Subject: Welding cell for instrument panels

We mould car trim in several plants. The air ducts under our instrument panels are still fixed with hand-held ultrasonic welders, and the spots vary from one operator to the next. We want an inverted robot welding cell, with the robot hung over the panel, and we need 60 cells a year.

The panel is black polypropylene, 1360 mm long, 370 front to back and 405 high. It weighs 5.2 kg and is hollow and open below. It has three level lands, 40 mm across, where two 3 mm sheets lie on each other, 310 above the panel's lowest point. They stand in one row 65 behind the middle, at 115, 355 and 940 from the right-hand end. A good spot needs 150 N on the welding tip, within a tenth. Later panels will have sloping lands. We need one panel a minute, loading included.

Our toolroom will build other heads, so the robot needs an ISO 9409-1-40-4-M6 tool face and a payload of 6 kg.

An operator lays the panel in and takes it out by hand from the front. There must be no door to open between panels. Other people walk past the sides and the back. Safety distances follow ISO 13855.

The cell may take up 3.0 m in width, 2.1 m in depth and 2.6 m in height, with everything that sticks out. The control cabinet stands behind it and doesn't count. Our truck lifts 1300 kg at that reach. Each bay has three-phase 200 V, good for 3 kVA, and air at 5 bar.

The builder is a robot integrator with its own fabrication and machine shop. Nobody there will make moulds or press tools for 60 cells a year, and cells are put together by small teams of fitters.

**Design reasoning**

**Over the panel, under a 2.6 m ceiling**

I start from the panel. With the fixture plate's top 535 above the floor, the lands lie at 845 and the highest duct at 940, which an operator can load standing. Each land has to be pressed down with 150 N, and between panels the robot must leave the space over the fixture free.

A gantry with a vertical ram would suit three level spots, and a four-axis arm would fold away after them, but neither can tilt its tool for the sloping lands. So I take six axes.

The mounting face is 2040 above the floor, which leaves 560 under the ceiling for beams and wiring. The shoulder lies 440 under it and 150 forward, the upper arm is 400, and the forearm reaches 440 along and 130 across, or 459 straight. The farthest spot is 428 from the waist axis. The horn works 118 to one side of the wrist centre, so at worst the wrist stands 546 out and 142 above the land. That is 396 out and 613 down from the shoulder, 730 straight, and the arm has 400 + 459 = 859.

**Two motor sizes for six axes**

The shoulder carries most. With the arm stretched out level and estimated masses it sees 13 kg × 0.2 m + 15 × 0.43 + 8 × 0.72 + 8 × 0.96, the last being wrist and payload: about 220 N m. A 3.2 N m motor through 164 to 1 at 80% gives 420, and I rate the axis at 410 because the reducer is good for 412. The elbow sees some 75 N m and has 200. Both use cycloidal reducers. A planetary head with 3 arc minutes of play at the shoulder would move the wrist 0.75 mm, 859 away.

The waist uses the same motor, set beside the axis, with 24 teeth driving 116 on a hollow reducer: 157 to 1 in all. A motor on the axis would be simpler, but then the cables would wind round the outside through 340°. Here they go through a fixed tube with a 42 bore. A urethane-sleeved peg on the turret meets a post on the base just past ±170°.

At the wrist the weld governs: 150 N × 0.118 m = 18 N m, against 27 rated at the roll and 28 at the bend. Three small 0.42 N m motors and strain wave reducers do this. Motors at the wrist itself would add bulk and weight at the end of the arm, so two sit 144 and 215 back in the forearm and drive by toothed belts. The price is that the flange motor must also turn when the bend moves.

**Pressing with 150 N**

If the arm pressed a rigid tool onto a hard support, a small height error would decide the force. An air cylinder would hold it steady, but adds a valve and moving seals at the wrist. I let each ultrasonic converter slide in the head against a wave spring of 20 N/mm. It is fitted 5.6 shorter than free, which gives 112 N at rest. The arm presses it in by 1.75 more, and the weight of converter and horn adds 3 N: 112 + 35 + 3 = 150 N, and 10 N either way for 0.5 of error.

The horn's tip carries a 4.5 pilot, which passes the upper sheet and half of the lower. The arm follows the melt down by that length. The head carries two equal horns; one makes two of the spots, the other the third.

The panel is hollow, so its lower sheet would simply bend away. A 40 mm steel anvil stands under each land. Four supports have 12 mm pegs, of which the front two locate the panel. An end stop and a locator lead it down onto them, and four air clamps of 220 N hold it.

**An open front**

With no door, light beams must see the operator early enough. From 80°/s the waist's brake gives 3.2 × 157.3 = 503 N m on an estimated 42 kg m², which stops it in 0.12 s. Brakes wear, so I allow 0.15. With sensing and switching that makes 0.22 s, and ISO 13855 asks for 2000 × 0.22 = 440 between beams and arm. A curtain in the booth's front plane would be 470 from the spots, leaving 30 for the head. So side wings reach 448 forward, and the curtain leans between them. A horn on a spot is then about 640 behind the beams.

Above the curtain a laser scanner closes the front up to 2200. It is slower and coarser, and needs 1600 × 0.27 + 128 = 560. While the operator loads, the arm is folded up under the roof, on its brakes and without torque. Sheet walls close the sides and, with two windows and a mesh skirt, the back.

**What it is made of**

The frame is MIG-welded, mostly from 100 mm square tube, 5 thick, with headers 180 high. About 1.2 kN of robot and mount hangs on the front header. FL³/48EI over 2140 gives 0.1 mm. The mounting plate would pull out of true in welding, so it goes in 30 thick, is welded to its two bearers and stress-relieved, and only then is it milled to 25, tapped and reamed. The robot hangs on four M16 and is located by two dowels, one of them in a slot.

Sixty a year carries sand patterns, but no dies. The base doesn't move, so it can be cast iron. Turret, upper arm, elbow housing and forearm are A356 castings with draft and 3 mm of stock on machined faces. Cutting them from solid would turn most of each block into chips. The arm's covers are printed in PA12, and panels are laser-cut and bent. The motors use bought stators, rotors and brakes in turned housings; two sizes make 180 of each a year. Reducers, belts, bearings, curtains and clamps are bought.

**Cables, assembly and service**

Two sleeves, 16 and 14, leave the hollow waist, run down the outside of the upper arm and bend in free loops at shoulder and elbow, clamped on each side. The wrist motors' leads pass a 14 mm bore on the roll axis. The tool's lines wind loosely round the forearm, which stores their slack.

The arm is built upright on the bench, base and turret first, then turned over and bolted into the painted frame. The arm's 120 kg can't be raised to 2040 by hand, so the fitters need a lift and a cradle, which aren't worked out yet. Head, fixture, walls and guards follow. Every motor unplugs, so one can be changed without pulling the harness, except the roll motor: its plate carries the tube that the wrist motors' leads pass. The brakes sit in the motors, so a prop must hold the arm before the shoulder's or elbow's comes off. That need is missed: a motor can fail with the arm in any pose, so where the prop bears on arm and frame has to be worked out, for 220 N m at the shoulder and 75 at the elbow. Belts are tensioned by sliding their motor plates.

**Check against the brief**

- Weld force: the spring gives 137 to 157 N for 0.5 of error, and the weight of converter and horn adds 3. That makes 140 to 160, which leaves 5 on each side for friction and the spring's own tolerance. Pressed in by 2, it would reach the upper limit of 165, with nothing left for them. The depth of 1.75 must be set on a load cell for each converter, to suit its spring. To be tested.
- Level lands: all three within reach, met. Sloping lands: the axes are there, but each new path is to be tested.
- Payload 6 kg: the static torques suffice at shoulder and elbow, and at the wrist up to 0.45 m from its centre and 0.24 m off the flange's axis (27 and 14.7 N m for 59 N); full speed and the tilting load on the reducers' bearings are to be tested. Tool face: four M6 on a 40 circle, a 25 bore and a 6 dowel hole, met.
- One panel a minute: the planned moves, with the way back from the roof to the first spot, add up to about 11 s, which leaves 49 for the operator. That counts only 0.25 s for each weld and none for the melt to set under the horn, which comes off the 49. To be tested.
- No door in front: met. The side walls end at 2000, and the arm may come within 100 of them. Whether a hand reaches it over the top must be worked out by ISO 13857, and the walls raised or the arm kept farther in.
- Size: 2.72 m over foot plate and control box, 1.84 deep, 2.30 to the top of the junction box. Met.
- Mass: 120 kg of arm and 950 of booth and fixture are estimated, and a piece-by-piece sum is nearer 1175. Under 1300 either way, but the second leaves less than a tenth, so it isn't shown until a cell is weighed. If that is over, the fixture must be lifted separately.
- Supply: six motors at full rating would take more than 3.4 kW, before the weld generator. On the way to the roof all six turn at once, so the controller holds the whole cell under 3 kVA, which may slow the moves. To be measured. Air: missed. Clamps and cooling jets are laid out for the full 5 bar, with nothing allowed for losses in filter, valves and hoses. The losses must be measured and both worked out for what is left, and the clamps may need a larger bore.
- Safety distances: the planned path keeps an estimated 448 and 562. With new brakes and 0.12 s of braking, 2000 × 0.19 = 380 and 1600 × 0.24 + 128 = 512 are enough, and the rest is for wear. From 100°/s new brakes would already need 440 and 560, with only 8 and 2 to spare, so the speed limits of all axes are a fifth lower, for some 2 s more per panel. Brakes worn to 0.15 s leave the same 8 and 2, on an estimate, so the path's distances must be measured before release too. The stopping times must be measured on the first cell, then yearly on every cell as its brakes wear, and the path drawn in if braking takes more than 0.15 s.
- No moulds or press tools: met, with sand castings, printed covers and bent sheet. Sixty a year is more than one a week, and the hours for that have to be worked out.

The weak spots are my own choices. Of the six axes only the waist has a hard stop, so the safety-rated monitor must keep the arm off walls and roof. At some shoulder angles the rear cover or the harness can meet the turret, so the elbow can't use its whole range there. The flex life of the cable loops is untested.

Not yet in the model that follows:

- Needed before its release: the arm's prop, the cradle that lifts it into the frame, and higher side walls if the arm can be reached over them.
- Can come later: clamps and jets on less than 5 bar.

design.py (build123d, millimetres) builds the pieces and their assembly, and ends with product, the parts list, where each made piece names the folder of its shop programs. Its other words: bodies: what moves as one, the first standing still; joins: how the copies of a body hold; joints: a tree, each at 0 in the pose drawn; stops: copies that meet at the end of a range; couples: gears, screws, belts and cables; springs: their two ends; cables: drawn only; order: each copy with the way it comes from, and how far; show: about six seconds of the product at work; beside: lies by the product; yearly: how many are made in a year; spec: the ratings, loads, sizes and flows of such a product; drives: what moves each axis; tools: tool points with their payload. Part 1 of 6:

FILE: design.py
"""Ultrasonic welding cell for car trim: a six-axis robot that hangs from the roof of a steel booth."""

import math
from bisect import bisect
from functools import cache
from itertools import accumulate, cycle
from typing import NamedTuple

from build123d import *


# ---------------------------------------------------------------- the robot's axes
MOUNT_Y, MOUNT_Z = 520, 2040  # waist axis behind the booth's front; mounting face above the floor
SHOULDER_X, SHOULDER_Z = 150, 440  # shoulder axis before the waist axis and under the mounting face
UPPER_ARM = 400  # shoulder axis to elbow axis
ELBOW_OFFSET = 130  # elbow axis to roll axis
FOREARM = 440  # along the roll axis to the wrist centre
FLANGE_X = 85  # wrist centre to tool flange
LEAN, DIP, ROLLED, BENT = 50, 21, 50, 78  # parked: upper arm back from plumb, forearm under level, roll, bend


class Motor(NamedTuple):
    """A servo motor. z = 0 is its mounting face; the shaft points to -z."""

    od: float
    pilot: float
    pcd: float  # mounting screws
    shaft: float
    reach: float  # shaft's end before the mounting face
    front: tuple  # bearing: bore, outside, width
    front_z: float
    rear: tuple
    stator: float
    stator_bore: float
    rotor_bore: float
    stack_z: float
    stack: float
    winding: float  # overhang at each end of the stack
    housing: float  # length
    spigot: float  # of the end shield
    shield: float
    cap_bore: float
    brake_od: float
    brake: float
    brake_pcd: float
    brake_screw: float
    hub: float  # bore of the brake's hub
    tie_pcd: float
    tie: float
    lead_angle: float
    press: float  # of the journals in the bearings

    @property
    def brake_z(self):
        return self.housing + self.shield

    @property
    def tail(self):
        return self.brake_z + self.brake + 2

    @property
    def shaft_end(self):
        return self.tail - 3

    @property
    def floor(self):
        """Seat of the encoder board in the cap."""
        return self.tail + 5

    @property
    def length(self):
        return self.floor + 6

    @property
    def board(self):
        """The encoder board looks down on the shaft, with its plug toward the lead."""
        return Rot(0, 0, self.lead_angle - 90) * under(self.floor)


LARGE = Motor(od=104, pilot=80, pcd=120, shaft=16, reach=30, front=(20, 42, 12), front_z=6, rear=(15, 32, 9), stator=85, stator_bore=63, rotor_bore=51,
              stack_z=25, stack=32, winding=5.5, housing=70, spigot=6, shield=8, cap_bore=76, brake_od=71, brake=19, brake_pcd=62, brake_screw=4, hub=14, tie_pcd=95, tie=4, lead_angle=0, press=0.01)
SMALL = Motor(od=64, pilot=28, pcd=40, shaft=8, reach=21.5, front=(8, 22, 7), front_z=2, rear=(8, 16, 5), stator=50, stator_bore=35, rotor_bore=26,
              stack_z=15, stack=14, winding=4, housing=38, spigot=3.5, shield=4, cap_bore=50, brake_od=48, brake=14, brake_pcd=42, brake_screw=2.5, hub=8, tie_pcd=57, tie=3, lead_angle=60, press=0.006)
MOTOR_CORNERS = 136  # across the corners of the large housing
PILOT_H, SHAFT_HOLE = 3, 44  # pilot of the large motor; hole in the wall that its gear passes
SMALL_PILOT_H, SMALL_SEAL = 4, (8, 18, 5)  # pilot of the small motor, and the lip seal in it
KEY_W, KEY_L, KEY_Z, KEY_DEPTH = 5, 18, -17, 3  # parallel key, DIN 6885 A
SOCKET_H, PLUG_SEAT, PLUG_D, PLUG_BEND, PLUG_ARM = 14, 5, 20, 32, 38  # M12 socket and angled plug, IEC 61076-2: 42 high when mated, and 9 more to push on
PLUG_TURNS = (90, 45, -90)  # of the plugs at waist, shoulder and elbow, from pointing to the motor's end
SHAFT_STEP = 5  # the large shaft's shoulder before the mounting face
FLAT = 0.5  # depth of the flats on shafts
MAGNET_D, MAGNET_H, MAGNET_Z = 6, 3, 1  # magnetised across, and held clear of the steel shaft; 1.2 under the sensor
CAP_PILOT = 2  # the cap centres on a step of the end shield, which keeps the sensor within 0.25 of the magnet's axis
HOLDER_STEM, WAVE_H = 4, 1.2  # stem of the magnet's holder; fitted height of the wave washers
BACKLASH = 0.08  # off the thickness of each spur gear's teeth
BOARD_D, BOARD_T, BOARD_PCD = 38, 1.6, 30  # encoder board
SEAT_PLAY, GLUE_GAP, RUN_GAP = 0.04, 0.05, 0.9  # on diameter: spigots, bonded seats, between the parts of a reducer
PILOT_PLAY, RING_PRESS, RING_PLAY = 0.15, 0.01, 0.02  # on diameter: wide pilots in the castings; pressed and floating rings of bearings
LUG_T, GROMMET = 0.8, (4, 6.8, 6.9)  # grommet: bore, outside, length
# Each earth lug has a screw of its own, and lies on machined metal that is masked from paint and powder
MOTOR_EARTH_Z, EARTH_FLAT, EARTH_SUNK = 5, ((-6, 15), (-9, 9)), 0.8  # on the small motor's front wall; the flat round it, and its depth
ELBOW_EARTH, FOREARM_EARTH_X, EARTH_SEAT = (-49, 6), 215, 32  # on the elbow housing's rear face; in the forearm, across from a motor's window, on a spot face
MARK_D, MARK_DEPTH = 2, 2  # a pair of dimples lines up at each axis' zero: it tells the motor's turn, and the encoder the angle within it
PORT_D, PORT_DEPTH, PORT_SEAT = 10, 12, 18  # thread and spot face of the grease inlets and outlets


class Reducer(NamedTuple):
    """A bought reducer. z = 0 is the face of its flange on the input side; the output looks to +z."""

    od: float
    flange: float
    pilot: float
    back: float  # body on the input side
    out: float  # output face
    nose: float  # diameter of the output
    stand: float  # output before the case
    shaft: float  # input
    pcd: float
    out_pcd: float


# catalogue sizes and ratings
WAIST_UNIT = Reducer(od=222, flange=22, pilot=182, back=16, out=52, nose=160, stand=6, shaft=82, pcd=204, out_pcd=124)
SHOULDER_UNIT = Reducer(od=159, flange=20, pilot=133, back=30, out=35, nose=118, stand=6, shaft=30, pcd=146, out_pcd=86)
ELBOW_UNIT = Reducer(od=133, flange=18, pilot=113, back=30, out=32, nose=98, stand=6, shaft=30, pcd=123, out_pcd=70)
ROLL_UNIT = Reducer(od=95, flange=8, pilot=74, back=25.5, out=22, nose=62, stand=4, shaft=26, pcd=84, out_pcd=46)
WRIST_UNIT = Reducer(od=72, flange=6, pilot=54, back=2.5, out=27, nose=44, stand=3, shaft=8, pcd=63, out_pcd=24)
WAIST_RATIO, SHOULDER_RATIO, ELBOW_RATIO, ROLL_RATIO, BEND_RATIO, FLANGE_RATIO = 32.54, 164, 81, 80, 100, 50
WAIST_BORE, ROLL_BORE, ROLL_HUB = 57, 21, 34
O_RING, O_RING_Z = 2.5, -8  # cord, and its place on a cycloidal reducer's pilot
GROOVE_W, GROOVE_DEPTH = 3.4, 2  # 20% squeeze, 72% fill
MOTOR_RING, HUB_RING, DECK_RING = 85, 44, 94  # bores of the O-rings on the faces that close the gear rooms
THIN_RING, THIN_GROOVE_W, THIN_GROOVE_DEPTH = 2, 2.7, 1.5  # in the roll motor plate: 25% squeeze, 78% fill
SCREW_SEAL = (4.1, 7.2, 1)  # bonded seal under each screw that passes that plate: bore, outside, thickness
MOTOR_BACK = 50  # motor face to reducer flange at shoulder and elbow
INPUT_GEAR = 66  # end of their input gears before the motor face
PILOT_DEPTH = 4  # recess for a cycloidal reducer's output

# base and turret, from the mounting face
FOOT, FOOT_T, FOOT_BOLTS = 330, 22, 260
DRUM_D, DRUM_H, DECK_Z = 320, 193, 127
PLUG_X, PLUG_W, PLUG_H, PLUG_WINDOW = -212, 160, 144, (124, 96)  # connector box
PLUG_T = 4
BASE_DOWELS, BASE_DOWEL_D = [(100, -140), (-100, 140)], 12
DOWEL_SLOT = (BASE_DOWEL_D + 2, BASE_DOWEL_D + SEAT_PLAY)  # the first dowel locates the base; the second only clocks it, in a slot that points at the first
BASE_PADS, BASE_PAD_R = [(-27, 64, 51), (15, 52, 32)], 166  # cast on the drum's front, from the foot: angle, width, height
STOP_X, STOP_D, STOP_H, STOP_BORE, STOP_LUG = -181, 24, 108, 24.1, 186  # 210 MPa at the waist's peak torque
TURRET_Z, TURRET_DECK, GEAR_ROOM = 197, 260, 245
DECK_THREAD = 12  # depth of the waist motor's threads; their holes end flat, short of the gear room
WAIST_MODULE, WAIST_TEETH, WAIST_PINION = 1.5, 116, 24
WAIST_GEAR_Z, WAIST_GEAR_W, WAIST_GEAR_PCD = 230, 13, 70
WAIST_MOTOR_ANGLE = 230
TUBE_D, TUBE_TOP = 50, 274
WAIST_SEAL = (TUBE_D, 72, 8)
BAND_Z, BAND_W, BAND_T = 190, 25, 2
TURRET_D, BAND_SEAT = DRUM_D + 2 * BAND_T, DRUM_D - 0.3  # the turret is flush with the band
BUFFER_Z, BUFFER_X, BUFFER_D, BUFFER_L = 239, 157, 36, 42  # a urethane sleeve on a steel peg, squeezed between peg and post half a degree past the waist's range
STOP_PEG_SUNK = 30
LEDGE_ZS, LEDGE_X, LEDGE_W, EAR_XS, EAR_Y = (260, 274), 186, 60, (84, 124), 152  # cast on the turret: a ledge under the buffer, and an ear on the left
BATTERY_X, BATTERY_Y, BATTERY_Z = 256, -6, 494  # middle of the battery cover's seat
BATTERY_W, BATTERY_H, BATTERY_POCKET = 64, 84, (40, 56, 14)
LEAD_RELIEF = ((-8, 8), (-20, -8))  # under the plug of the battery board
SHOULDER_SEAT, ELBOW_SEAT = 55, 70  # reducer flanges beside the arm's middle plane
PLUG_NOTCH_XS, PLUG_NOTCH_YS, PLUG_NOTCH_Z = (64, 112), (-42, 26), 44  # in the rim round the shoulder motor, for its power plug and the fingers that fit it
SHOULDER_HUB, ELBOW_HUB = 106, 116  # floors of the upper arm's dishes
SHOULDER_RIM, ELBOW_RIM, RIM_WALL = 28, 28, 6  # cast rims round the reducers' screws, above their flanges
ARM_PARTING, CLIP_Z = 128, 170
ARM_CLIPS = [(135, 66), (275, 62)]
ARM_WINDOWS = [(150, 42), (262, 38)]  # core prints in the inner face
CORE_PLUG_D = 18
STOCK = 3  # on the faces of a casting that are machined

# outer bodies: place along the link, two limits across, two limits high, fullness, widest line
TURRET_ROWS = [(245, 48, 150, -80, 95, 2.4, 0), (274, 44, 176, -84, 118, 3, 0), (314, 42, 214, -84, 132, 3.6, 0), (364, 42, 246, -84, 94, 4.5, 0),
               (412, 42, 258, -82, 68, 5, 0), (SHOULDER_Z + 108, 42, 258, -81, 66, 5, 0)]
ARM_ROWS = [(x, *across, 4 if x < 50 or x > 350 else 3.3, ARM_PARTING) for x, *across in [
    (-102, -102, 102, 90, 166), (10, -100, 102, 90, 166), (90, -58, 102, 94, 166), (160, -20, 102, 98, 167), (235, -14, 100, 100, 167),
    (310, -44, 92, 102, 166), (388, -78, 80, 102, 162), (UPPER_ARM + 80, -80, 80, 102, 162)]]
NECK_ROWS = [(-80, 15, 96, -80, 80, 5, 0), (8, 15, 96, -80, 80, 5, 0), (50, 12, 94, -60, 80, 4.5, 0), (95, -5, 80, -48, 76, 3.5, 0), (140, -20, 58, -42, 66, 3, 0)]
ROLL_ROWS = [(-63, 72, 222, -72, 72, 2.2, 0), (0, 64, 227, -77, 77, 2.2, 0), (50, 66, 223, -73, 73, 2.2, 0), (93, 68, 204, -65, 65, 2, 0)]
REAR_COVER_ROWS = [(-185, 82, 236, -72, 72, 3.4, 0), (-110, 78, 238, -73, 73, 3, 0), (-60, 72, 222, -72, 72, 2.2, 0)]  # so short that it swings past the shoulder's barrel
FOREARM_ROWS = [(x, -y, y, -z, z, n, 0) for x, y, z, n in [(114, 66, 66, 2), (138, 66, 67, 2.1), (195, 58, 72, 3.3), (245, 53, 72, 4), (315, 51, 72, 4), (378, 46, 72, 4), (FOREARM + 46, 46, 72, 4)]]

# elbow housing, along the roll axis from the elbow axis
ROLL_SEAT, ELBOW_REAR = 90, -60
ROLL_ROOM_Y = 20  # middle of the motor room under the roll axis
ROLL_PLATE_X, ROLL_PLATE_T, ROLL_PLATE_D = 39, 6, 124
ROLL_PLATE_PCD, ROLL_PLATE_RING, ROLL_OUTPUT_RING = 114, ROLL_PLATE_D - 2 * THIN_GROOVE_DEPTH, 30  # the plate's screws; bores of the O-rings on its rim and on the reducer's output
ROLL_MODULE, ROLL_TEETH, ROLL_PINION = 1, 52, 44
ROLL_GEAR_X, ROLL_GEAR_W, ROLL_GEAR_PCD = 52, 8.5, 27.5
ROLL_TUBE_D = 19
ROLL_SEAL = (ROLL_TUBE_D, 32, 7)
VALVE_Y, VALVE_X = 228, -4
HARNESS_Y, HARNESS_BEND = 142, 43  # where the harness enters the rear cover, and the radius on which it turns in

# forearm and wrist
FOREARM_X, FOREARM_FLANGE, FOREARM_PILOT, FOREARM_PCD = 120, 12, 70, 114
SIDE, FORK, FORK_X = 46, 38, 357  # side faces, inner faces of the cheeks, root of the fork
BELT_PITCH, PULLEY_TEETH, BELT_W, PULLEY_Z, PULLEY_L = 3, 24, 9, 55, 12.5
BEND_BELT, FLANGE_BELT = 120, 167  # teeth
MOTOR_WINDOW, BELT_PLATE_T = 68, 4
LEAD_NOTCH = (48, 20)  # in the window, for the motor's leads and its earth screw: reach and width
BELT_SLACK, BELT_TAKE_UP = 5, 1.5  # travel of a motor toward the wrist, so that its belt passes the pulleys' flanges, and away from it
COVER_WALL, COVER_SEAT = 2.5, 6
COVER_SCREWS = [(x, side * y) for x, y in ((160, 38), (245, 41), (385, 33)) for side in (1, -1)]
WRIST_R, WRIST_W, WRIST_X, WRIST_ROOM, WRIST_WALL = 36, 37, 37, 34, 18
MITRE_TEETH, MITRE_BACK, MITRE_SCREW = 24, 30, 25  # module 1; apex to the hub's back, and to the set screw
MITRE_SHAFT, MITRE_SHIM = 12, (8, 14, 0.5)  # apex to the ends of both shafts; DIN 988 shim behind the driven gear, chosen in steps of 0.1 for a backlash of 0.05 to 0.1
TRUNNION_SEAT, TRUNNION_D, TRUNNION_PCD, SUPPORT_Z = 33, 50, 43, 43
SUPPORT_BEARING = (25, 37, 7)
TOOL_PCD, TOOL_BORE, TOOL_D = 40, 25, 50  # ISO 9409-1-40-4-M6

# welding head
HEAD_OUTLINE = [(-40, 0), (40, 0), (54, 24), (31, 64), (-30, 64), (-40, 54)]
HEAD_W, CONVERTER_D, CONVERTER_L, CONVERTER_SUNK = 62, 36, 62, 30
HORN_L, HORN_STEP, HORN_BLEND = 70, 25.5, 12  # with its stud, half a wave at 35 kHz, with a gain of 4, for a tip amplitude of 0.03; trimmed to tune on the analyser
STUD_D, STUD_L, STUD_SUNK, STUD_THREAD = 8, 20, 10, 12  # a steel stud is driven to the end of the full thread in the horn, which is tightened on its converter to 20 N m
SPANNER_D, SPANNER_DEPTH = 4.5, 5  # two holes for a pin spanner, to the drill's point
HORN_PILOT_D, HORN_PILOT_L, HORN_LAND = 4.5, 4.5, 9  # spot welding tip for an upper sheet of 3
# Each converter slides in its greased bore against a wave spring, which sets the weld force: 112 N at rest, 147 N when pressed in by WELD_STROKE and 3 N from the weight of converter and horn, 10 N more or less for 0.5
STACK_TRAVEL, WELD_STROKE, STACK_PLAY = 4, 1.75, 0.06
SPRING_D, SPRING_BORE, SPRING_FREE, SPRING_FITTED, SPRING_SOLID, SPRING_RATE = 30, 22, 14.6, 9, 4.4, 20
GUIDE_Z, GUIDE_D, GUIDE_L = 20, 4, 3  # the dog point that runs in a slot of the converter's case
JET_D, JET_Y, JET_Z = 4.2, -24, 33  # ways for the cooling air, one beside each converter
NOZZLE_D, NOZZLE_H, NOZZLE_SUNK, NOZZLE_BORE, NOZZLE_AIM = 5, 7, 4, 2.5, 14  # each ends in a ball nozzle, aimed past the converter at the horn's tip end
LEAD_SOCKET_Z, LEAD_SOCKET_ANGLE = 44, 225  # a converter's socket stands round from its jet


class Clip(NamedTuple):
    """A bought holder for a sleeve of cables. Its screw stands on the origin, and the sleeve runs along x."""

    bore: float
    aside: float
    height: float
    width: float
    foot: float
    screw: float
    twin: tuple = ()  # with a second eye for the tool's lines: how far aside and up that lies from the middle of the two

    @property
    def eyes(self):
        """Bore, aside and height of each."""
        y, z = self.twin or (0, 0)
        return [(self.bore, self.aside - y, self.height - z), (LINES_D, self.aside + y, self.height + z)][:2 if self.twin else 1]


# dress pack: the arm's harness and the tool's lines run side by side, each in a sleeve of its own, clamped on each side of every joint
HARNESS_D, LINES_D, SLEEVE_PITCH = 16, 14, 16
ARM_CLIP, LINE_CLIP = Clip(HARNESS_D, 30, 11, 18, 3, 6, (SLEEVE_PITCH / 2, 0)), Clip(LINES_D, 16, 14, 12, 3, 5)
TURRET_STAND, ELBOW_STAND = (Clip(HARNESS_D, 25, height, 18, 6, 6, (0, side * SLEEVE_PITCH / 2)) for height, side in ((72, -1), (32, 1)))
BASE_STAND = Clip(38, 30, 80, 18, 6, 6)  # takes the waist's twist off the contacts of the base's connectors
LEAD_D, LEAD_R, WAIST_LEADS, SHOULDER_LEADS = 5, 15, (0, 30), (150, 180)  # the leads of those two motors pass the waist beside the two bundles: how far off their middle, and at what angles
BATTERY_LEAD_D, BATTERY_LEAD = 3, 215  # so does the back-up cell's
STAND_SEAT, CLIP_SEAT = 28, 18

# ---------------------------------------------------------------- the booth
POST, POST_WALL, HALF, DEPTH, TOP = 100, 5, 1070, 1160, 2200
HEADER_Z, HEADER_H, SILL_Z = 2005, 180, 255
FOOT_PLATE, FOOT_PLATE_T, CAP_T = 180, 10, 3
ANCHOR = 72  # two M12 floor anchors on a diagonal of each foot, the one that passes no wing
SPAN = DEPTH - 2 * POST
MOUNT_XS, MOUNT_YS, MOUNT_T, ROOF_BEAM_X = (-440, 200), (320, 1040), 25, 700
MOUNT_STOCK = 5  # the mounting plate is welded to its two bearers and relieved; then this is milled off its face, and its holes are made
MIDDLE_X, SIDE_POST_Y, RAIL, RAIL_ZS = -140, 910, 50, (1025, 1810)
SHEET, STOUT = 2, 3  # walls and covers; wings and shelves; each is also the inside radius
EDGE_BREAK = 0.3  # on the cut edges of the panels, sanded after the laser and before brake and coat
WALL_ZS, REAR_ZS = (20, 2000), (260, 1985)
WING_X, WING_L, WING_ZS, WING_FLANGE = 1180, 448, (12, 2080), 50
WING_BOLT_ZS, WING_BOLT_PITCH = (100, 1030, 2030), 28  # three pairs
GUARD_W, GUARD_H, PROFILE, SLOT_W, SLOT_DEPTH, MESH_PITCH = 280, 745, 40, 8, 10, 25
GUARD_BRACKET_T = 10
POST_COVER_XS, POST_COVER_H = ((1082, 1190), (1055, 1190)), 1663  # left, right
LOW_WINDOW, DARK_WINDOW = (-710, 790, 660, 220), (378, 1100, 320, 180)  # middle x and z, width, height
PANE_T = 6
TABLE_X, TABLE_Y, TABLE_L, TABLE_W, TABLE_Z, TABLE_TUBE, BEARER = -40, 425, 1420, 640, 320, 80, 60
TABLE_WALL = 8  # of the tubes that are tapped M8
PLATE_Z, PLATE_T, PLATE_W = 520, 15, 620
PLATE_TOP = PLATE_Z + PLATE_T
TRAY_L, TRAY_H = 1090, 190
SUPPORTS, SUPPORT_H = [(40, 240), (370, 240), (40, 560), (370, 560)], 45
PEG_D, PEG_H, PEG_PLAY = 12, 14, 0.2  # on the supports; they locate the work
WORK_END, END_STOP_D, LOCATOR_T, GUIDE_GAP = 515, 30, 40, 0.5  # end stop and locator lead the work down onto the pegs
FIXTURE_RAIL_X, FIXTURE_RAIL_W, FIXTURE_RAIL_H, RAIL_PAD_Y = 560, 40, 30, 195  # from the table's middle
NESTS, NEST_H = [(-335, 330), (-600, 440)], 180
WELD_SPOTS, WELD_H, WELD_T, LAND_D = [(x, 470) for x in (-425, 160, 400)], 310, 6, 40  # flat lands where panel and duct lie on each other: top above the plate, both sheets, width
ANVIL_D = 40  # a steel anvil stands under each, inside the hollow work; plate and anvil give 0.1 under the weld force
CLAMP_XS, CLAMP_YS, CLAMP_STROKE, TAB_T = (-110, 450), (190, 620), 20, 12
CLAMP_RESERVE, CLAMP_RAMP = 5, 35  # stroke left when the finger bears on the work; its slope, which lets go by itself
HOSE_D, HOSE_PITCH, HOSE_H, HOLDER_W, HOLDER_SCREWS = 6, 10, 10, 14, [(-30, 0), (30, 0)]  # two holders keep the clamps' hoses under the upright curtain
HOSE_XS = [(k - 1.5) * HOSE_PITCH for k in range(4)]
BOX_W, BOX_H, BOX_DEPTH, BOX_TURN, BOX_T = 256, 296, 170, 24, 1.5
BOX_BRACKET_T, BOX_FLANGE = 4, 22
LID_GAP, LID_SKIRT, LATCH_Y = 4.5, 22, 110
GASKET_W, GASKET_T, GASKET_SHUT = 6, 4, 2.8  # foam, free and squeezed on the box's rim
PORT_Z, PORT_CUTOUT = 62, (40, 84)
PANEL_AT, PANEL_CUTOUT = (-8, 42), 132
BUTTONS, BUTTON_HOLE = [(-58, -98), (44, -102)], 22.5  # IEC 60947-5-1
SIGNAL_X, SIGNAL_Z, SIGNAL_PITCH, SIGNAL_STAND = -25, 2150, 76, 36
SHELF_W, SHELF_DEPTH, SHELF_DROP = 110, 90, 70
CONDUIT_CLIP, CLIP_EYE = Clip(26, 60, 60, 14, 4, 5), 8.5  # clamp of the orange conduit; height of the eye of a cable clip
CURTAINS = {"Outer": ((-55, 300), (-362, 1530)), "Sloping": ((55, 1588), (SIDE_POST_Y, 1258)), "Upright": ((SIDE_POST_Y, 1215), (SIDE_POST_Y, 600))}  # y and z of the two screws
SCAN_Y, SCAN_Z, SCANNER_SCREWS = -350, 1620, [(-30, 0), (80, 0)]  # a scanner on the right wing watches the upright plane over the outer curtain

# ---------------------------------------------------------------- places
UP = (Align.CENTER, Align.CENTER, Align.MIN)
HERE = Location()


def level(z):
    return Pos(0, 0, z)


def under(z):
    """At height z, looking down."""
    return Pos(0, 0, z) * Rot(180, 0, 0)


def facing(origin, z_dir, x_dir):
    return Location(Plane(origin, x_dir=x_dir, z_dir=z_dir))


def circle_of(frame, pcd, count, start=0):
    return [frame * Rot(0, 0, start + 360 * k / count) * Pos(pcd / 2, 0, 0) for k in range(count)]


def spots(frame, points):
    return [frame * Pos(*point) for point in points]


def corners(x, y):
    return [(x, y), (-x, y), (-x, -y), (x, -y)]


def sides_of(x, y):
    return [(x, 0), (0, y), (-x, 0), (0, -y)]


def radial(z, r, angle=0):
    """On a cylinder about z, looking out."""
    return Rot(0, 0, angle) * facing((r, 0, z), (1, 0, 0), (0, 0, 1))


def within(frame, place):
    return frame.inverse() * place


def point(frame, x=0, y=0, z=0):
    return [round(v, 3) for v in (frame * Pos(x, y, z)).position]


def way(frame, x=0, y=0, z=1):
    return [round(v, 6) for v in (frame * Pos(x, y, z)).position - frame.position]


ALONG_X = facing((0, 0, 0), (1, 0, 0), (0, 1, 0))
BASE = TURRET = facing((0, MOUNT_Y, MOUNT_Z), (0, 0, -1), (0, -1, 0))
SHOULDER = TURRET * facing((SHOULDER_X, 0, SHOULDER_Z), (0, -1, 0), (1, 0, 0))
ARM = SHOULDER * Rot(0, 0, 90 + LEAN)
ELBOW = ARM * Pos(UPPER_ARM, 0, 0) * Rot(0, 0, DIP - 90 - LEAN)
ROLL_AXIS = ELBOW * Pos(0, ELBOW_OFFSET, 0) * ALONG_X
FORE = ELBOW * Pos(0, ELBOW_OFFSET, 0) * Rot(ROLLED, 0, 0)
BEND_AXIS = FORE * Pos(FOREARM, 0, 0)
WRIST = BEND_AXIS * Rot(0, 0, -BENT)
FLANGE_AXIS = WRIST * facing((0, 0, 0), (1, 0, 0), (0, 0, -1))
FLANGE = FLANGE_AXIS * Rot(0, 0, 200)
HEAD = FLANGE * level(FLANGE_X)

BASE_FIXING, TURRET_FIXING = circle_of(HERE, 230, 4, 45), [Rot(0, 0, angle) * Pos(135, 0) for angle in (100, 140, 180, 280)]  # hold the castings while they are machined
DOWEL_SLOT_AT = facing(BASE_DOWELS[1], (0, 0, 1), Vector(BASE_DOWELS[0]) - Vector(BASE_DOWELS[1]))
WAIST_REDUCER = TURRET * under(TURRET_Z)
SHOULDER_REDUCER = SHOULDER * level(SHOULDER_SEAT)
ELBOW_REDUCER = ELBOW * level(ELBOW_SEAT)
ROLL_REDUCER = ROLL_AXIS * level(ROLL_SEAT)
BEND_REDUCER = BEND_AXIS * under(SIDE + WRIST_UNIT.flange)
FLANGE_REDUCER = FLANGE_AXIS * level(WRIST_X)
SHOULDER_OUTPUT = ARM * level(SHOULDER_SEAT)
ELBOW_OUTPUT = ARM * Pos(UPPER_ARM, 0, ELBOW_SEAT)
ROLL_OUTPUT = FORE * ALONG_X * level(ROLL_SEAT)
BEND_OUTPUT = WRIST * under(SIDE + WRIST_UNIT.flange)
FLANGE_OUTPUT = FLANGE * level(WRIST_X)

WAIST_GEAR = TURRET * Rot(0, 0, WAIST_MOTOR_ANGLE) * level(WAIST_GEAR_Z)
ROLL_GEAR = ROLL_AXIS * level(ROLL_GEAR_X)
ROLL_PLATE = ROLL_AXIS * Pos(ROLL_ROOM_Y, 0, ROLL_PLATE_X)
ROLL_CENTRES = ROLL_MODULE * (ROLL_TEETH + ROLL_PINION) / 2
SIDES = [FORE, FORE * Rot(180, 0, 0)]
BELT_CENTRES = [(teeth - PULLEY_TEETH) * BELT_PITCH / 2 for teeth in (BEND_BELT, FLANGE_BELT)]
BELT_PLATES = [side * Pos(FOREARM - centres, 0, SIDE) for side, centres in zip(SIDES, BELT_CENTRES)]
LARGE_MOTORS = [TURRET * Rot(0, 0, WAIST_MOTOR_ANGLE) * Pos(WAIST_MODULE * (WAIST_TEETH + WAIST_PINION) / 2, 0, TURRET_DECK),
                SHOULDER_REDUCER * under(-MOTOR_BACK) * Rot(0, 0, 180), ELBOW_REDUCER * under(-MOTOR_BACK) * Rot(0, 0, 180)]
SMALL_MOTORS = [ROLL_AXIS * Pos(ROLL_CENTRES, 0, 0) * under(ROLL_PLATE_X) * Rot(0, 0, 90), *(plate * under(0) * Rot(0, 0, 180) for plate in BELT_PLATES)]
LARGE_ROTORS = [LARGE_MOTORS[0] * Rot(0, 0, 180 / WAIST_PINION), *LARGE_MOTORS[1:]]
SMALL_ROTORS = [SMALL_MOTORS[0] * Rot(0, 0, 180 / ROLL_PINION), *SMALL_MOTORS[1:]]
ROLL_PINION_AT = SMALL_ROTORS[0] * under(-(ROLL_PLATE_T + 0.5))
TRUNNION = WRIST * under(0)
CROSS_SHAFT = SIDES[1] * Pos(FOREARM, 0, 0) * Rot(0, 0, 180 / PULLEY_TEETH)
MITRE_GEARS = [CROSS_SHAFT, FLANGE_AXIS * Rot(0, 0, 180 + BENT)]
PULLEYS = [SMALL_ROTORS[1] * under(SIDE - PULLEY_Z), BEND_AXIS * level(PULLEY_Z), SMALL_ROTORS[2] * under(SIDE - PULLEY_Z), CROSS_SHAFT * level(PULLEY_Z)]
PLUG_PLATE = BASE * facing((PLUG_X, 0, PLUG_H / 2 - 2), (-1, 0, 0), (0, 1, 0))
BATTERY = TURRET * facing((BATTERY_X, BATTERY_Y, BATTERY_Z), (1, 0, 0), (0, 1, 0))
BUFFER = TURRET * radial(BUFFER_Z, BUFFER_X)
VALVE = ELBOW * facing((VALVE_X, VALVE_Y, 0), (0, 1, 0), (1, 0, 0))
CLIPS = spots(ARM * level(CLIP_Z), ARM_CLIPS)
HEAD_PORT = HEAD * facing((0, -HEAD_W / 2, JET_Z), (0, -1, 0), (1, 0, 0))
STANDS = [TURRET * Pos(0, -135, TURRET_DECK + 1) * Rot(0, 0, -90), ELBOW * facing((77.5, 8, 60), (1, 0, 0), (0, 3, -4)), BASE * Pos(-110, BASE_STAND.aside) * under(DECK_Z + 6)]
LINE_CLIPS = [ELBOW * Pos(-20, 150, 73), FORE * facing((340, -47, 0), (0, -1, 0), (0, 0, 1)), HEAD * facing((-24, -HEAD_W / 2, 12), (0, -1, 0), (0, 0, 1))]
CORE_PLUG = ARM * facing((250, -17, ARM_PARTING + 8), (-1, -4, 0), (0, 0, 1))
# Each gear room is filled with its outlet open
WAIST_FILLER, WAIST_DRAIN = TURRET * Pos(-55, 55, TURRET_DECK + 2), TURRET * Pos(24, -74, TURRET_DECK + 4)
SHOULDER_DRAIN, ELBOW_DRAIN = SHOULDER * radial(16.5, 107, 90), ELBOW * radial(31.5, 74, 180)
ROLL_FILLER, ROLL_DRAIN = (ELBOW * Pos(55, ELBOW_OFFSET + ROLL_ROOM_Y) * side for side in (level(68), under(-72)))
# a power and a signal plug for each small motor: four in the forearm, two under the rear cover
LEAD_PLUGS, LEAD_PLUG_L = circle_of(FORE * ALONG_X * level(144), 16, 4, -45) + circle_of(ROLL_AXIS * Pos(12, -22, -122), 14, 2), 30
SLANT = Vector(*HEAD_OUTLINE[3]) - Vector(*HEAD_OUTLINE[2])
STACKS = [HEAD * facing(((HEAD_OUTLINE[2][0] + HEAD_OUTLINE[3][0]) / 2, 0, (HEAD_OUTLINE[2][1] + HEAD_OUTLINE[3][1]) / 2), (SLANT.Y, 0, -SLANT.X), (0, 1, 0)) * level(-CONVERTER_SUNK),
          HEAD * facing((HEAD_OUTLINE[0][0], 0, 33), (-1, 0, 0), (0, 1, 0)) * level(-CONVERTER_SUNK)]
HORNS = [stack * level(CONVERTER_L) for stack in STACKS]
SPANNER_HOLES = [radial(8, 11, angle) for angle in (0, 180)]
GUIDE_SCREWS = [stack * radial(GUIDE_Z, CONVERTER_D / 2 + 0.5) for stack in STACKS]
LEAD_SOCKET = radial(LEAD_SOCKET_Z, CONVERTER_D / 2, LEAD_SOCKET_ANGLE)
JET_OFFSETS = [within(stack, HEAD * Pos(0, JET_Y, JET_Z)).position for stack in STACKS]
NOZZLES = [stack * facing((at.X, at.Y, CONVERTER_SUNK), (0, 0, 1), (-at.X, -at.Y, 0)) for stack, at in zip(STACKS, JET_OFFSETS)]

LEFT_RIGHT = (-1, 1)
FRONT, BACK = facing((0, 0, 0), (0, -1, 0), (1, 0, 0)), facing((0, 0, 0), (0, 1, 0), (-1, 0, 0))  # x across, y up, z out of the booth's front or back
ALONG_Y = facing((0, 0, 0), (0, 1, 0), (1, 0, 0))
POSTS = [Pos(side * (HALF + POST / 2), y, FOOT_PLATE_T) for y in (POST / 2, DEPTH - POST / 2) for side in LEFT_RIGHT]
MIDDLE_POST = Pos(MIDDLE_X, DEPTH - POST / 2, SILL_Z + POST)
SIDE_POSTS = circle_of(Pos(0, SIDE_POST_Y, SILL_Z + POST), 2 * HALF + POST, 2, 180)
HEADERS = [Pos(-HALF, y, HEADER_Z + HEADER_H / 2) * ALONG_X for y in (POST / 2, DEPTH - POST / 2)]
MOUNT = Pos(0, MOUNT_Y, MOUNT_Z)
BASE_BOLTS = corners(FOOT_BOLTS / 2, FOOT_BOLTS / 2)
TABLE_XS = [TABLE_X + side * (TABLE_L - TABLE_TUBE) / 2 for side in LEFT_RIGHT]
TABLE_YS = [TABLE_Y + side * (TABLE_W - TABLE_TUBE) / 2 for side in LEFT_RIGHT]
TABLE_BEARERS = [Pos(x, POST, TABLE_Z - BEARER / 2) * ALONG_Y for x in TABLE_XS]
TABLE_BEAMS = [Pos(TABLE_X - TABLE_L / 2, y, TABLE_Z + TABLE_TUBE / 2) * ALONG_X for y in TABLE_YS]
TABLE_ENDS = [Pos(x, TABLE_YS[0] + TABLE_TUBE / 2, TABLE_Z + TABLE_TUBE / 2) * ALONG_Y for x in TABLE_XS]
TABLE_POSTS = [Pos(TABLE_X + side * (TABLE_L / 2 - 65), y, TABLE_Z + TABLE_TUBE) for y in TABLE_YS for side in LEFT_RIGHT]
FIXTURE = Pos(TABLE_X, TABLE_Y, PLATE_Z)
TRAY = Pos(TABLE_X, TABLE_Y, TABLE_Z - TRAY_H)
LOCATOR = Pos(-530, 235, PLATE_TOP) * Rot(0, 0, 30)
END_STOP = Pos(WORK_END + GUIDE_GAP + END_STOP_D / 2, 470, PLATE_TOP)
FIXTURE_RAILS = [Pos(TABLE_X + side * FIXTURE_RAIL_X, TABLE_Y, TABLE_Z + TABLE_TUBE + FIXTURE_RAIL_H) for side in LEFT_RIGHT]
RAIL_SECTION = level(-FIXTURE_RAIL_H / 2) * ALONG_Y
RAIL_PADS = [rail * Pos(0, side * RAIL_PAD_Y) for rail in FIXTURE_RAILS for side in LEFT_RIGHT]
CLAMPS = [Pos(x, y, PLATE_TOP) * Rot(0, 0, turn) for y, turn in zip(CLAMP_YS, (90, -90)) for x in CLAMP_XS]
SIDE_WALLS = [facing((side * (HALF + POST), DEPTH / 2, 0), (side, 0, 0), (0, side, 0)) for side in LEFT_RIGHT]
REAR_WALL = Pos(0, DEPTH, 0) * FRONT * level(-SHEET)
WINGS = [Pos(side * WING_X, 0, WING_ZS[0]) for side in LEFT_RIGHT]
POST_COVERS = [Pos(side * WING_X, -WING_L, WING_ZS[0]) for side in LEFT_RIGHT]
GUARDS = [Pos(side * (HALF - GUARD_W / 2), PROFILE / 2, SILL_Z + POST) for side in LEFT_RIGHT]
UPRIGHTS = [place for guard in GUARDS for place in circle_of(guard, GUARD_W - PROFILE, 2)]
GUARD_RAILS = [guard * Pos(PROFILE - GUARD_W / 2, 0, z) * ALONG_X for guard in GUARDS for z in (PROFILE / 2, GUARD_H - PROFILE / 2)]
GUARD_BRACKETS = [Pos(side * (HALF + 8), 0, z) * FRONT for side in LEFT_RIGHT for z in (460, 960)]
SKIRTS = [Pos(0, y, FOOT_PLATE_T + 2) * BACK for y in (POST, DEPTH)]
SIGNAL_BRACKET = Pos(SIGNAL_X, 0, SIGNAL_Z) * FRONT
SIGNALS = spots(SIGNAL_BRACKET * level(SIGNAL_STAND), [(k * SIGNAL_PITCH, 0) for k in (-1, 0, 1)])
WORK_LAMPS = [facing((side * HALF, POST / 2, 1860), (-side, 0, 0), (0, 0, 1)) for side in LEFT_RIGHT]
SHELVES = [Pos(x, -WING_L - SHEET, z) * FRONT for x, z in ((-1125, 660), (1140, 620))]
SHELF_TOPS = [shelf * facing((0, 0, SHELF_DEPTH - 40), (0, 1, 0), (1, 0, 0)) for shelf in SHELVES]
BOX_BRACKET = Pos(WING_X, -335, 1025)
BOX = BOX_BRACKET * Pos(BOX_BRACKET_T / 2, 0, 0) * Rot(0, 0, -BOX_TURN) * Pos(BOX_W / 2 + 98, -BOX_BRACKET_T / 2, 0) * FRONT
LID = BOX * level(BOX_DEPTH + GASKET_SHUT + BOX_T)
DATA_PORT = BOX * facing((BOX_W / 2, 0, PORT_Z), (1, 0, 0), (0, 0, -1))
HINGES, LATCHES = ([BOX * facing((side * BOX_W / 2, y, BOX_DEPTH), (side, 0, 0), (0, 0, 1)) for y in (-LATCH_Y, LATCH_Y)] for side in LEFT_RIGHT)  # on the box's sides, at its rim
LID_SIDE = LID_GAP + BOX_T  # the lid's skirt over the box's side
BOX_TOP = BOX * facing((-BOX_W / 2 + 52, BOX_H / 2, BOX_DEPTH - 60), (0, 1, 0), (1, 0, 0))
BUZZER = BOX_TOP * Pos(-24, -30)
ROOF_BOX = Pos(-70, POST / 2, HEADER_Z + HEADER_H)
MOTOR_EARTH = radial(MOTOR_EARTH_Z, SMALL.od / 2 - EARTH_SUNK, SMALL.lead_angle)
# connector plate, welding head, header; the three small motors; into the elbow housing and out of it; forearm
EARTH_POINTS = [PLUG_PLATE * Pos(8, -28) * under(0), HEAD * facing((22, -HEAD_W / 2, 14), (0, -1, 0), (0, 0, -1)), ROOF_BOX * Pos(-275, 0), *(motor * MOTOR_EARTH for motor in SMALL_MOTORS),
                *(ROLL_AXIS * facing((ELBOW_EARTH[0], side * ELBOW_EARTH[1], ELBOW_REAR), (0, 0, -1), (0, side, 0)) for side in LEFT_RIGHT), FORE * facing((FOREARM_EARTH_X, 0, FORK + STOCK / 2), (0, 0, -1), (-1, 0, 0))]
WORK = Pos(0, sum(CLAMP_YS) / 2, PLATE_TOP)
PART_CAMERA = Pos(MIDDLE_X, DEPTH - POST, 1160) * FRONT
AIR_UNIT, CLAMP_VALVES = REAR_WALL * Pos(385, 680, SHEET), REAR_WALL * Pos(250, 770, SHEET)
DUMP_VALVE = REAR_WALL * Pos(250, 590, SHEET)
HOSE_HOLDERS = [DUMP_VALVE * Pos(0, -140), Pos(DUMP_VALVE.position.X, TABLE_Y + PLATE_W / 2 - 15) * under(PLATE_Z)]
CABLE_MOUNT = facing((STOUT - WING_X, -293, 278), (1, 0, 0), (0, 1, 0))
CONDUIT_CLAMP = facing((WING_X, -430, 1725), (1, 0, 0), (0, 0, 1))
SILL_CABLE_Z, SILL_CLIP_XS = 277, (-1020, 675)
CABLE_CLIPS = [*(Pos(x, 0, SILL_CABLE_Z) * FRONT for x in SILL_CLIP_XS), facing((MOUNT_XS[1] - 10, 628, 2100), (1, 0, 0), (0, 1, 0))]
HOOK = facing((STOUT - WING_X, -122, 1466), (1, 0, 0), (0, 1, 0))
SCANNER = facing((WING_X - STOUT, SCAN_Y, SCAN_Z), (-1, 0, 0), (0, 1, 0))
NOTICE = facing((-HALF - POST, 420, 1105), (1, 0, 0), (0, 1, 0))


def curtain_places(name):
    (y0, z0), (y1, z1) = CURTAINS[name]
    x = WING_X - STOUT if name == "Outer" else HALF
    return [facing((side * x, y0, z0), (-side, 0, 0), (0, y1 - y0, z1 - z0)) for side in LEFT_RIGHT]


def curtain_length(name):
    return math.dist(*CURTAINS[name])


def window_place(window):
    return Pos(window[0], DEPTH, window[1]) * FRONT


# ---------------------------------------------------------------- screws
PITCH = {2.5: 0.45, 3: 0.5, 4: 0.7, 5: 0.8, 6: 1, 8: 1.25, 10: 1.5, 12: 1.75, 16: 2}
CLEARANCE = {2.5: 2.9, 3: 3.4, 4: 4.5, 4.8: 5.5, 5: 5.5, 6: 6.6, 8: 9, 10: 11, 12: 13.5, 16: 17.5}
HEAD_D = {2.5: 4.5, 3: 5.5, 4: 7, 5: 8.5, 6: 10, 8: 13, 10: 16, 12: 18, 16: 24}
BUTTON_D = {4: 7.6, 5: 9.5, 6: 10.5}
TAPPING_PILOT = 3.7
CAP, BUTTON, GRUB, TAPPING = "ISO4762", "ISO7380", "ISO4026", "TAPPING"


class Screws(NamedTuple):
    """Like screws. A place lies under the head, with z out of the work; grip is what the screw passes before its thread bites."""

    kind: str
    d: float
    length: float
    grip: float
    places: list
    nuts: list = []


def screws(kind, d, length, grip, frames, pattern=((0, 0),)):
    """Screws in each of the frames, which lie on the tapped face."""
    frames = frames if isinstance(frames, list) else [frames]
    return Screws(kind, d, length, grip, [frame * (p if isinstance(p, Location) else Pos(*p)) * level(grip) for frame in frames for p in pattern])


def bolt_circle(pcd, count, start=0):
    return circle_of(HERE, pcd, count, start)


def sheet_screws(grip, frames, pattern):
    """Their points lie inside the control box."""
    return screws(TAPPING, 4.8, 9.5, grip, frames, pattern)


def bolts(length, grip, walls, frames, pattern):
    """M5 screws through sheet that is too thin for a thread, each with a lock nut behind so much wall."""
    s = screws(BUTTON, 5, length, grip, frames, pattern)
    return s._replace(nuts=[place * under(-grip - wall) for place, wall in zip(s.places, cycle(walls))])


def motor_screws(size, m, motors, tie, brake):
    return {f"{size} tie screw": screws(CAP, m.tie, tie, m.length - m.housing, [p * level(m.housing) for p in motors], bolt_circle(m.tie_pcd, 4, 25)),
            f"{size} brake screw": screws(CAP, m.brake_screw, brake, m.brake, [p * level(m.brake_z) for p in motors], bolt_circle(m.brake_pcd, 3, 90)),
            f"{size} board screw": screws(CAP, 2.5, 6, BOARD_T, [p * m.board for p in motors], bolt_circle(BOARD_PCD, 2))}


# Each screw in the arm, and each set screw but the horns' studs, takes medium thread locker. The reducers' screws are class 12.9, and hold by friction more than the peak torque.
SCREWS = {
    **motor_screws("Large", LARGE, LARGE_MOTORS, 50, 25),
    **motor_screws("Small", SMALL, SMALL_MOTORS, 35, 20),
    "Base bolt": screws(CAP, 16, 45, FOOT_T, BASE, BASE_BOLTS),
    "Waist carrier screw": screws(CAP, 12, 35, TURRET_Z - WAIST_UNIT.out - DECK_Z, WAIST_REDUCER * level(WAIST_UNIT.out), bolt_circle(WAIST_UNIT.out_pcd, 6)),
    "Waist case screw": screws(CAP, 8, 40, WAIST_UNIT.flange, WAIST_REDUCER, bolt_circle(WAIST_UNIT.pcd, 8, 22.5 - WAIST_MOTOR_ANGLE)),
    "Waist gear screw": screws(CAP, 5, 14, 6, WAIST_GEAR * level(2), bolt_circle(WAIST_GEAR_PCD, 6)),
    "Pinion screw": screws(CAP, 5, 14, 4, LARGE_ROTORS[0] * under(-LARGE.reach)),
    "Large motor screw": screws(CAP, 6, 80, LARGE.housing, LARGE_MOTORS, bolt_circle(LARGE.pcd, 4, 45)),
    "Input gear screw": screws(CAP, 5, 45, INPUT_GEAR - LARGE.reach, [rotor * under(-LARGE.reach) for rotor in LARGE_ROTORS[1:]]),
    "Band screw": screws(BUTTON, 4, 8, BAND_T, [TURRET * radial(BAND_Z + 17, DRUM_D / 2, angle) for angle in (45, 135, 225, 315)]),
    "Blanking screw": screws(BUTTON, 6, 8, 0, TURRET * radial(BUFFER_Z, TURRET_D / 2, -62)),  # closes the thread for a transport bracket; its low head passes the waist stop
    "Connector plate screw": screws(CAP, 5, 12, PLUG_T, PLUG_PLATE, corners(70, 56)),
    "Battery cover screw": screws(CAP, 4, 12, 5, BATTERY, [(0, 35), (0, -35)]),
    "Battery board screw": screws(CAP, 2.5, 6, BOARD_T, BATTERY * level(-BATTERY_POCKET[2]), [(12, -21), (-12, -21)]),
    "Shoulder case screw": screws(CAP, 6, 35, SHOULDER_UNIT.flange, SHOULDER_REDUCER, bolt_circle(SHOULDER_UNIT.pcd, 16)),
    "Shoulder hub screw": screws(CAP, 10, 30, SHOULDER_HUB - SHOULDER_SEAT - SHOULDER_UNIT.out, SHOULDER_OUTPUT * level(SHOULDER_UNIT.out), bolt_circle(SHOULDER_UNIT.out_pcd, 9, 20)),
    "Elbow case screw": screws(CAP, 5, 30, ELBOW_UNIT.flange, ELBOW_REDUCER, bolt_circle(ELBOW_UNIT.pcd, 16)),
    "Elbow hub screw": screws(CAP, 8, 25, ELBOW_HUB - ELBOW_SEAT - ELBOW_UNIT.out, ELBOW_OUTPUT * level(ELBOW_UNIT.out), bolt_circle(ELBOW_UNIT.out_pcd, 9, 20)),

    "Clip screw": screws(CAP, ARM_CLIP.screw, 12, ARM_CLIP.foot, CLIPS),
    "Stand screw": screws(CAP, TURRET_STAND.screw, 16, TURRET_STAND.foot, STANDS),
    "Line clip screw": screws(CAP, LINE_CLIP.screw, 8, LINE_CLIP.foot, LINE_CLIPS),
    "Roll case screw": screws(CAP, 4, 16, ROLL_UNIT.flange, ROLL_REDUCER, bolt_circle(ROLL_UNIT.pcd, 6, 30)),
    "Roll gear screw": screws(CAP, 3, 10, ROLL_GEAR_W - 2, ROLL_GEAR * under(ROLL_GEAR_W - 2), bolt_circle(ROLL_GEAR_PCD, 4, 45)),
    "Roll motor screw": screws(CAP, 4, 14, ROLL_PLATE_T + SCREW_SEAL[2], SMALL_MOTORS[0] * under(0), bolt_circle(SMALL.pcd, 4, 45)),
    "Roll plate screw": screws(CAP, 4, 16, ROLL_PLATE_T + SCREW_SEAL[2], ROLL_PLATE * under(ROLL_PLATE_T), bolt_circle(ROLL_PLATE_PCD, 4, 45)),
    "Roll pinion screw": screws(GRUB, 3, 4, 0, ROLL_PINION_AT * radial(2.8, SMALL.shaft / 2 - FLAT + 4)),
    "Rear cover screw": screws(CAP, 4, 14, COVER_SEAT, ROLL_AXIS * Pos(ROLL_ROOM_Y - 1, 0, 0) * under(ELBOW_REAR), bolt_circle(139, 4, 45)),
    "Valve screw": screws(CAP, 4, 45, 38, VALVE, [(30, 0), (-30, 0)]),
    "Roll output screw": screws(CAP, 4, 18, FOREARM_X + 4 - ROLL_SEAT - ROLL_UNIT.out, ROLL_OUTPUT * level(ROLL_UNIT.out), bolt_circle(ROLL_UNIT.out_pcd, 6)),
    "Forearm screw": screws(CAP, 5, 20, FOREARM_FLANGE, FORE * ALONG_X * level(FOREARM_X), [Rot(0, 0, side + a) * Pos(FOREARM_PCD / 2, 0) for side in (90, 270) for a in (-26, 0, 26)]),
    "Belt motor screw": screws(CAP, 4, 10, BELT_PLATE_T, BELT_PLATES, bolt_circle(SMALL.pcd, 4, 45)),
    "Belt plate screw": screws(CAP, 4, 10, BELT_PLATE_T, BELT_PLATES, corners(41, 23)),
    "Bend case screw": screws(CAP, 3, 12, WRIST_UNIT.flange, SIDES[0] * Pos(FOREARM, 0, SIDE), bolt_circle(WRIST_UNIT.pcd, 12)),
    "Cheek screw": screws(CAP, 3, 12, WRIST_UNIT.flange, SIDES[1] * Pos(FOREARM, 0, SIDE), bolt_circle(WRIST_UNIT.pcd, 6, 30)),
    "Bend output screw": screws(CAP, 4, 14, SIDE + WRIST_UNIT.flange - WRIST_UNIT.out - WRIST_WALL, BEND_OUTPUT * level(WRIST_UNIT.out), bolt_circle(WRIST_UNIT.out_pcd, 8)),
    "Trunnion screw": screws(CAP, 3, 12, 6, TRUNNION * level(TRUNNION_SEAT), bolt_circle(TRUNNION_PCD, 4, 45)),
    "Mitre screw": screws(GRUB, 4, 5, 0, [gear * radial(MITRE_SCREW, SMALL.shaft / 2 - FLAT + 5) for gear in MITRE_GEARS]),
    "Pulley screw": screws(GRUB, 3, 5, 0, [pulley * radial(PULLEY_L / 2, SMALL.shaft / 2 - FLAT + 5) for pulley in PULLEYS]),
    "Nose screw": screws(CAP, 3, 16, WRIST_UNIT.flange + 4, FLANGE_REDUCER, bolt_circle(WRIST_UNIT.pcd, 6, 30)),
    "Flange screw": screws(CAP, 4, 16, 9, FLANGE_OUTPUT * level(WRIST_UNIT.out), bolt_circle(WRIST_UNIT.out_pcd, 6, 30)),
    "Side cover screw": screws(CAP, 4, 12, COVER_SEAT, [side * level(SIDE) for side in SIDES], COVER_SCREWS),
    "Head screw": screws(CAP, 6, 14, 7, HEAD, bolt_circle(TOOL_PCD, 4, 45)),
    "Horn stud": screws(GRUB, STUD_D, STUD_L, STUD_L - STUD_SUNK, [horn * under(0) for horn in HORNS]),
    "Earth screw": screws(CAP, 4, 6, LUG_T, EARTH_POINTS),
    "Subframe bolt": screws(CAP, 8, 16, POST_WALL, Pos(0, TABLE_Y, TABLE_Z), [(x, y) for x in TABLE_XS for y in (-170, 170)]),
    "Fixture bolt": screws(CAP, 8, 150, PLATE_TOP - TABLE_Z - TABLE_TUBE, TABLE_POSTS),
    "Tray screw": screws(BUTTON, 6, 10, SHEET, under(TABLE_Z), [(TABLE_X + x, -y) for y in TABLE_YS for x in (-450, 450)]),
    "Support screw": screws(CAP, 8, 30, PLATE_T, [Pos(x, y, 0) * under(PLATE_TOP) for x, y in SUPPORTS + WELD_SPOTS] + [END_STOP * under(0)]),
    "Rail screw": screws(CAP, 8, 40, FIXTURE_RAIL_H, [rail * level(-FIXTURE_RAIL_H) for rail in FIXTURE_RAILS], [(0, y - TABLE_Y) for y in TABLE_YS]),
    "Pad screw": screws(CAP, 8, 35, PLATE_T, [Pos(pad.position.X, pad.position.Y, PLATE_Z) for pad in RAIL_PADS]),
    "Nest screw": screws(CAP, 8, 35, PLATE_T, [Pos(x, y, 0) * under(PLATE_TOP) for x, y in NESTS] + [LOCATOR * under(0)], [(-20, 0), (20, 0)]),
    "Clamp screw": screws(CAP, 5, 16, 6, CLAMPS, [(-35, 26), (-35, -26)]),
    "Side wall screw": screws(BUTTON, 5, 10, SHEET, SIDE_WALLS, [(side * (DEPTH - POST) / 2, z) for side in LEFT_RIGHT for z in (120, 1000, 1900)]),
    "Rear wall screw": screws(BUTTON, 5, 10, SHEET, Pos(0, DEPTH, 0) * BACK, [(x, z) for side in LEFT_RIGHT for x in (side * 24 - MIDDLE_X, side * (HALF + POST / 2)) for z in range(400, 2000, 300)]),
    "Window screw": bolts(16, PANE_T, [SHEET], window_place(LOW_WINDOW) * under(0) * level(SHEET), [p for k in (1, 3) for p in corners(k * LOW_WINDOW[2] / 7, LOW_WINDOW[3] / 2 + 12)]),
    "Window frame screw": bolts(20, PANE_T + 3, [SHEET], window_place(DARK_WINDOW), [p for pattern in (corners, sides_of) for p in pattern(DARK_WINDOW[2] / 2 + 10, DARK_WINDOW[3] / 2 + 10)]),
    "Wing bolt": screws(CAP, 5, 10, STOUT, FRONT, [(side * (WING_X - 32), z) for side in LEFT_RIGHT for middle in WING_BOLT_ZS for z in (middle - WING_BOLT_PITCH / 2, middle + WING_BOLT_PITCH / 2)]),
    "Post cover screw": bolts(12, SHEET, [STOUT], Pos(0, -WING_L, 0) * FRONT, [(side * (WING_X - 28), z) for side in LEFT_RIGHT for z in (100, 840, 1580)]),
    "Guard joint screw": screws(CAP, 8, 45, PROFILE - SLOT_DEPTH, [guard * facing((side * (GUARD_W / 2 - PROFILE), 0, z), (side, 0, 0), (0, 0, 1))
                                                       for guard in GUARDS for side in LEFT_RIGHT for z in (PROFILE / 2, GUARD_H - PROFILE / 2)]),
    "Guard bracket screw": screws(CAP, 5, 30, GUARD_BRACKET_T, GUARD_BRACKETS, [(-28, 0), (28, 0)]),
    "Skirt screw": screws(BUTTON, 5, 10, 3, SKIRTS, [(side * (HALF + 40), y) for side in LEFT_RIGHT for y in (30, 200)]),
    "Outer curtain screw": bolts(16, 4, [STOUT], curtain_places("Outer"), [(0, 0), (curtain_length("Outer"), 0)]),
    "Scanner screw": bolts(16, 4, [STOUT], SCANNER, SCANNER_SCREWS),
    "Conduit clamp screw": bolts(16, CONDUIT_CLIP.foot, [STOUT], CONDUIT_CLAMP, [(0, 0)]),
    "Inner curtain screw": screws(CAP, 5, 10, 4, [place * Pos(x, 0) for name in ("Sloping", "Upright") for place in curtain_places(name) for x in (0, curtain_length(name))]),
    "Work lamp screw": screws(CAP, 5, 16, 10, WORK_LAMPS, [(-98, 0), (98, 0)]),
    "Signal bracket screw": screws(BUTTON, 5, 10, SHEET, SIGNAL_BRACKET, [(-150, 0), (150, 0)]),
    "Roof box screw": screws(CAP, 5, 10, 3, ROOF_BOX, [(-222, 0), (222, 0)]),
    "Camera screw": screws(CAP, 5, 10, 4, PART_CAMERA, [(0, -62), (0, 62)]),
    "Air unit screw": bolts(16, 4, [SHEET], [AIR_UNIT, CLAMP_VALVES, DUMP_VALVE], [(0, -62), (0, 62)]),
    "Wall holder screw": bolts(16, 4, [SHEET], HOSE_HOLDERS[0], HOLDER_SCREWS),
    "Plate holder screw": screws(BUTTON, 5, 16, 4, HOSE_HOLDERS[1], HOLDER_SCREWS),
    "Shelf screw": bolts(16, STOUT, [SHEET + STOUT, SHEET, SHEET, SHEET + STOUT], SHELVES, [(-25, -48), (25, -48)]),
    "Box bracket screw": bolts(16, BOX_BRACKET_T, [STOUT], BOX_BRACKET * facing((0, 0, 0), (1, 0, 0), (0, 1, 0)), [(y, z) for y in (25, 55) for z in (-80, 80)]),
    "Box screw": screws(BUTTON, 4, 6, BOX_T, BOX, corners(95, 80)),
    "Relay screw": bolts(12, 3, [BOX_T], BOX * level(BOX_T), [(-60, 124), (60, 124)]),
    "Panel screw": sheet_screws(4, LID * Pos(*PANEL_AT), corners(72, 72)),
    "Lid screw": sheet_screws(4, [place * level(LID_SIDE) for place in HINGES + LATCHES], [(-8, -10), (-8, 10)]),
    "Latch screw": sheet_screws(4, HINGES + LATCHES, [(-39, -10), (-39, 10)]),  # and those of the hinges
    "Port screw": sheet_screws(4, DATA_PORT, [(0, -62), (0, 62)]),
}
NUTS = {name.replace("screw", "nut"): s.nuts for name, s in SCREWS.items() if s.nuts}


# ---------------------------------------------------------------- features, used inside BuildPart
def disc(d, z0, z1, at=HERE, mode=Mode.ADD):
    with Locations(*[place * level(min(z0, z1)) for place in (at if isinstance(at, list) else [at])]):
        Cylinder(d / 2, abs(z1 - z0), align=UP, mode=mode)


def bore(d, z0, z1, at=HERE):
    disc(d, z0, z1, at, Mode.SUBTRACT)


def block(xs, ys, zs, at=HERE, mode=Mode.ADD, r=0):
    """A block between limits, its upright edges rounded by r."""
    with BuildSketch(Plane(at * Pos(sum(xs) / 2, sum(ys) / 2, min(zs)))) as outline:
        RectangleRounded(abs(xs[1] - xs[0]), abs(ys[1] - ys[0]), r) if r else Rectangle(abs(xs[1] - xs[0]), abs(ys[1] - ys[0]))
    extrude(outline.sketch, abs(zs[1] - zs[0]), dir=way(at), mode=mode)


def pocket(xs, ys, zs, at=HERE, r=0):
    block(xs, ys, zs, at, Mode.SUBTRACT, r)


def about(width, middle=0):
    return middle - width / 2, middle + width / 2


def prism(points, z0, z1, at=HERE, mode=Mode.ADD):
    with BuildSketch(Plane(at * level(z0))) as outline:
        Polygon(*points, align=None)
    extrude(outline.sketch, z1 - z0, dir=way(at), mode=mode)


def turned(profile, at=HERE, mode=Mode.ADD):
    """Revolves a closed profile of (diameter, z) or (diameter, z, chamfer) about z."""
    plain, points = [Vector(d / 2, z) for d, z, *_ in profile], []
    for k, (corner, (_, _, *edge)) in enumerate(zip(plain, profile)):
        points += [corner + (plain[(k + step) % len(plain)] - corner).normalized() * edge[0] for step in (-1, 1)] if edge else [corner]
    with BuildSketch(Plane(at * Location(Plane.XZ))) as half:
        Polygon(*points, align=None)
    revolve(half.sketch, Axis(at.position, way(at)), mode=mode)


def drafted(xs, ys, z, height, at=HERE, r=6, taper=2):
    """A block that rises from the parting at z with draft; a negative height sinks it."""
    with BuildSketch(Plane(at * Pos(sum(xs) / 2, sum(ys) / 2, 0) * (level(z) if height > 0 else under(z)))) as outline:
        RectangleRounded(xs[1] - xs[0], ys[1] - ys[0], r)
    extrude(outline.sketch, abs(height), taper=taper)


def lead_in(d, z, at=HERE, size=0.8):
    """Chamfers the mouth of a bore that opens to +z at height z."""
    turned([(0, z - size), (d, z - size), (d + 2 * size, z), (0, z)], at, Mode.SUBTRACT)


def face_groove(ring_bore, at):
    """For an O-ring, in a face that looks to +z."""
    outer = ring_bore + 2 * GROOVE_W
    turned([(ring_bore, -GROOVE_DEPTH), (outer, -GROOVE_DEPTH), (outer, 0), (ring_bore, 0)], at, Mode.SUBTRACT)


def zero_mark(at):
    bore(MARK_D, 3, -MARK_DEPTH, at)


def grease_port(at, depth):
    """Tapped for its plug, and drilled on to the gear room where that lies deeper than two threads' lengths."""
    bore(PORT_D, 4, -PORT_DEPTH if depth > 2 * PORT_DEPTH else -depth, at)
    bore(PORT_D - PITCH[PORT_D], 0, -depth, at)


def local(name, frame, which=slice(None)):
    return [within(frame, place) for place in SCREWS[name].places[which]]
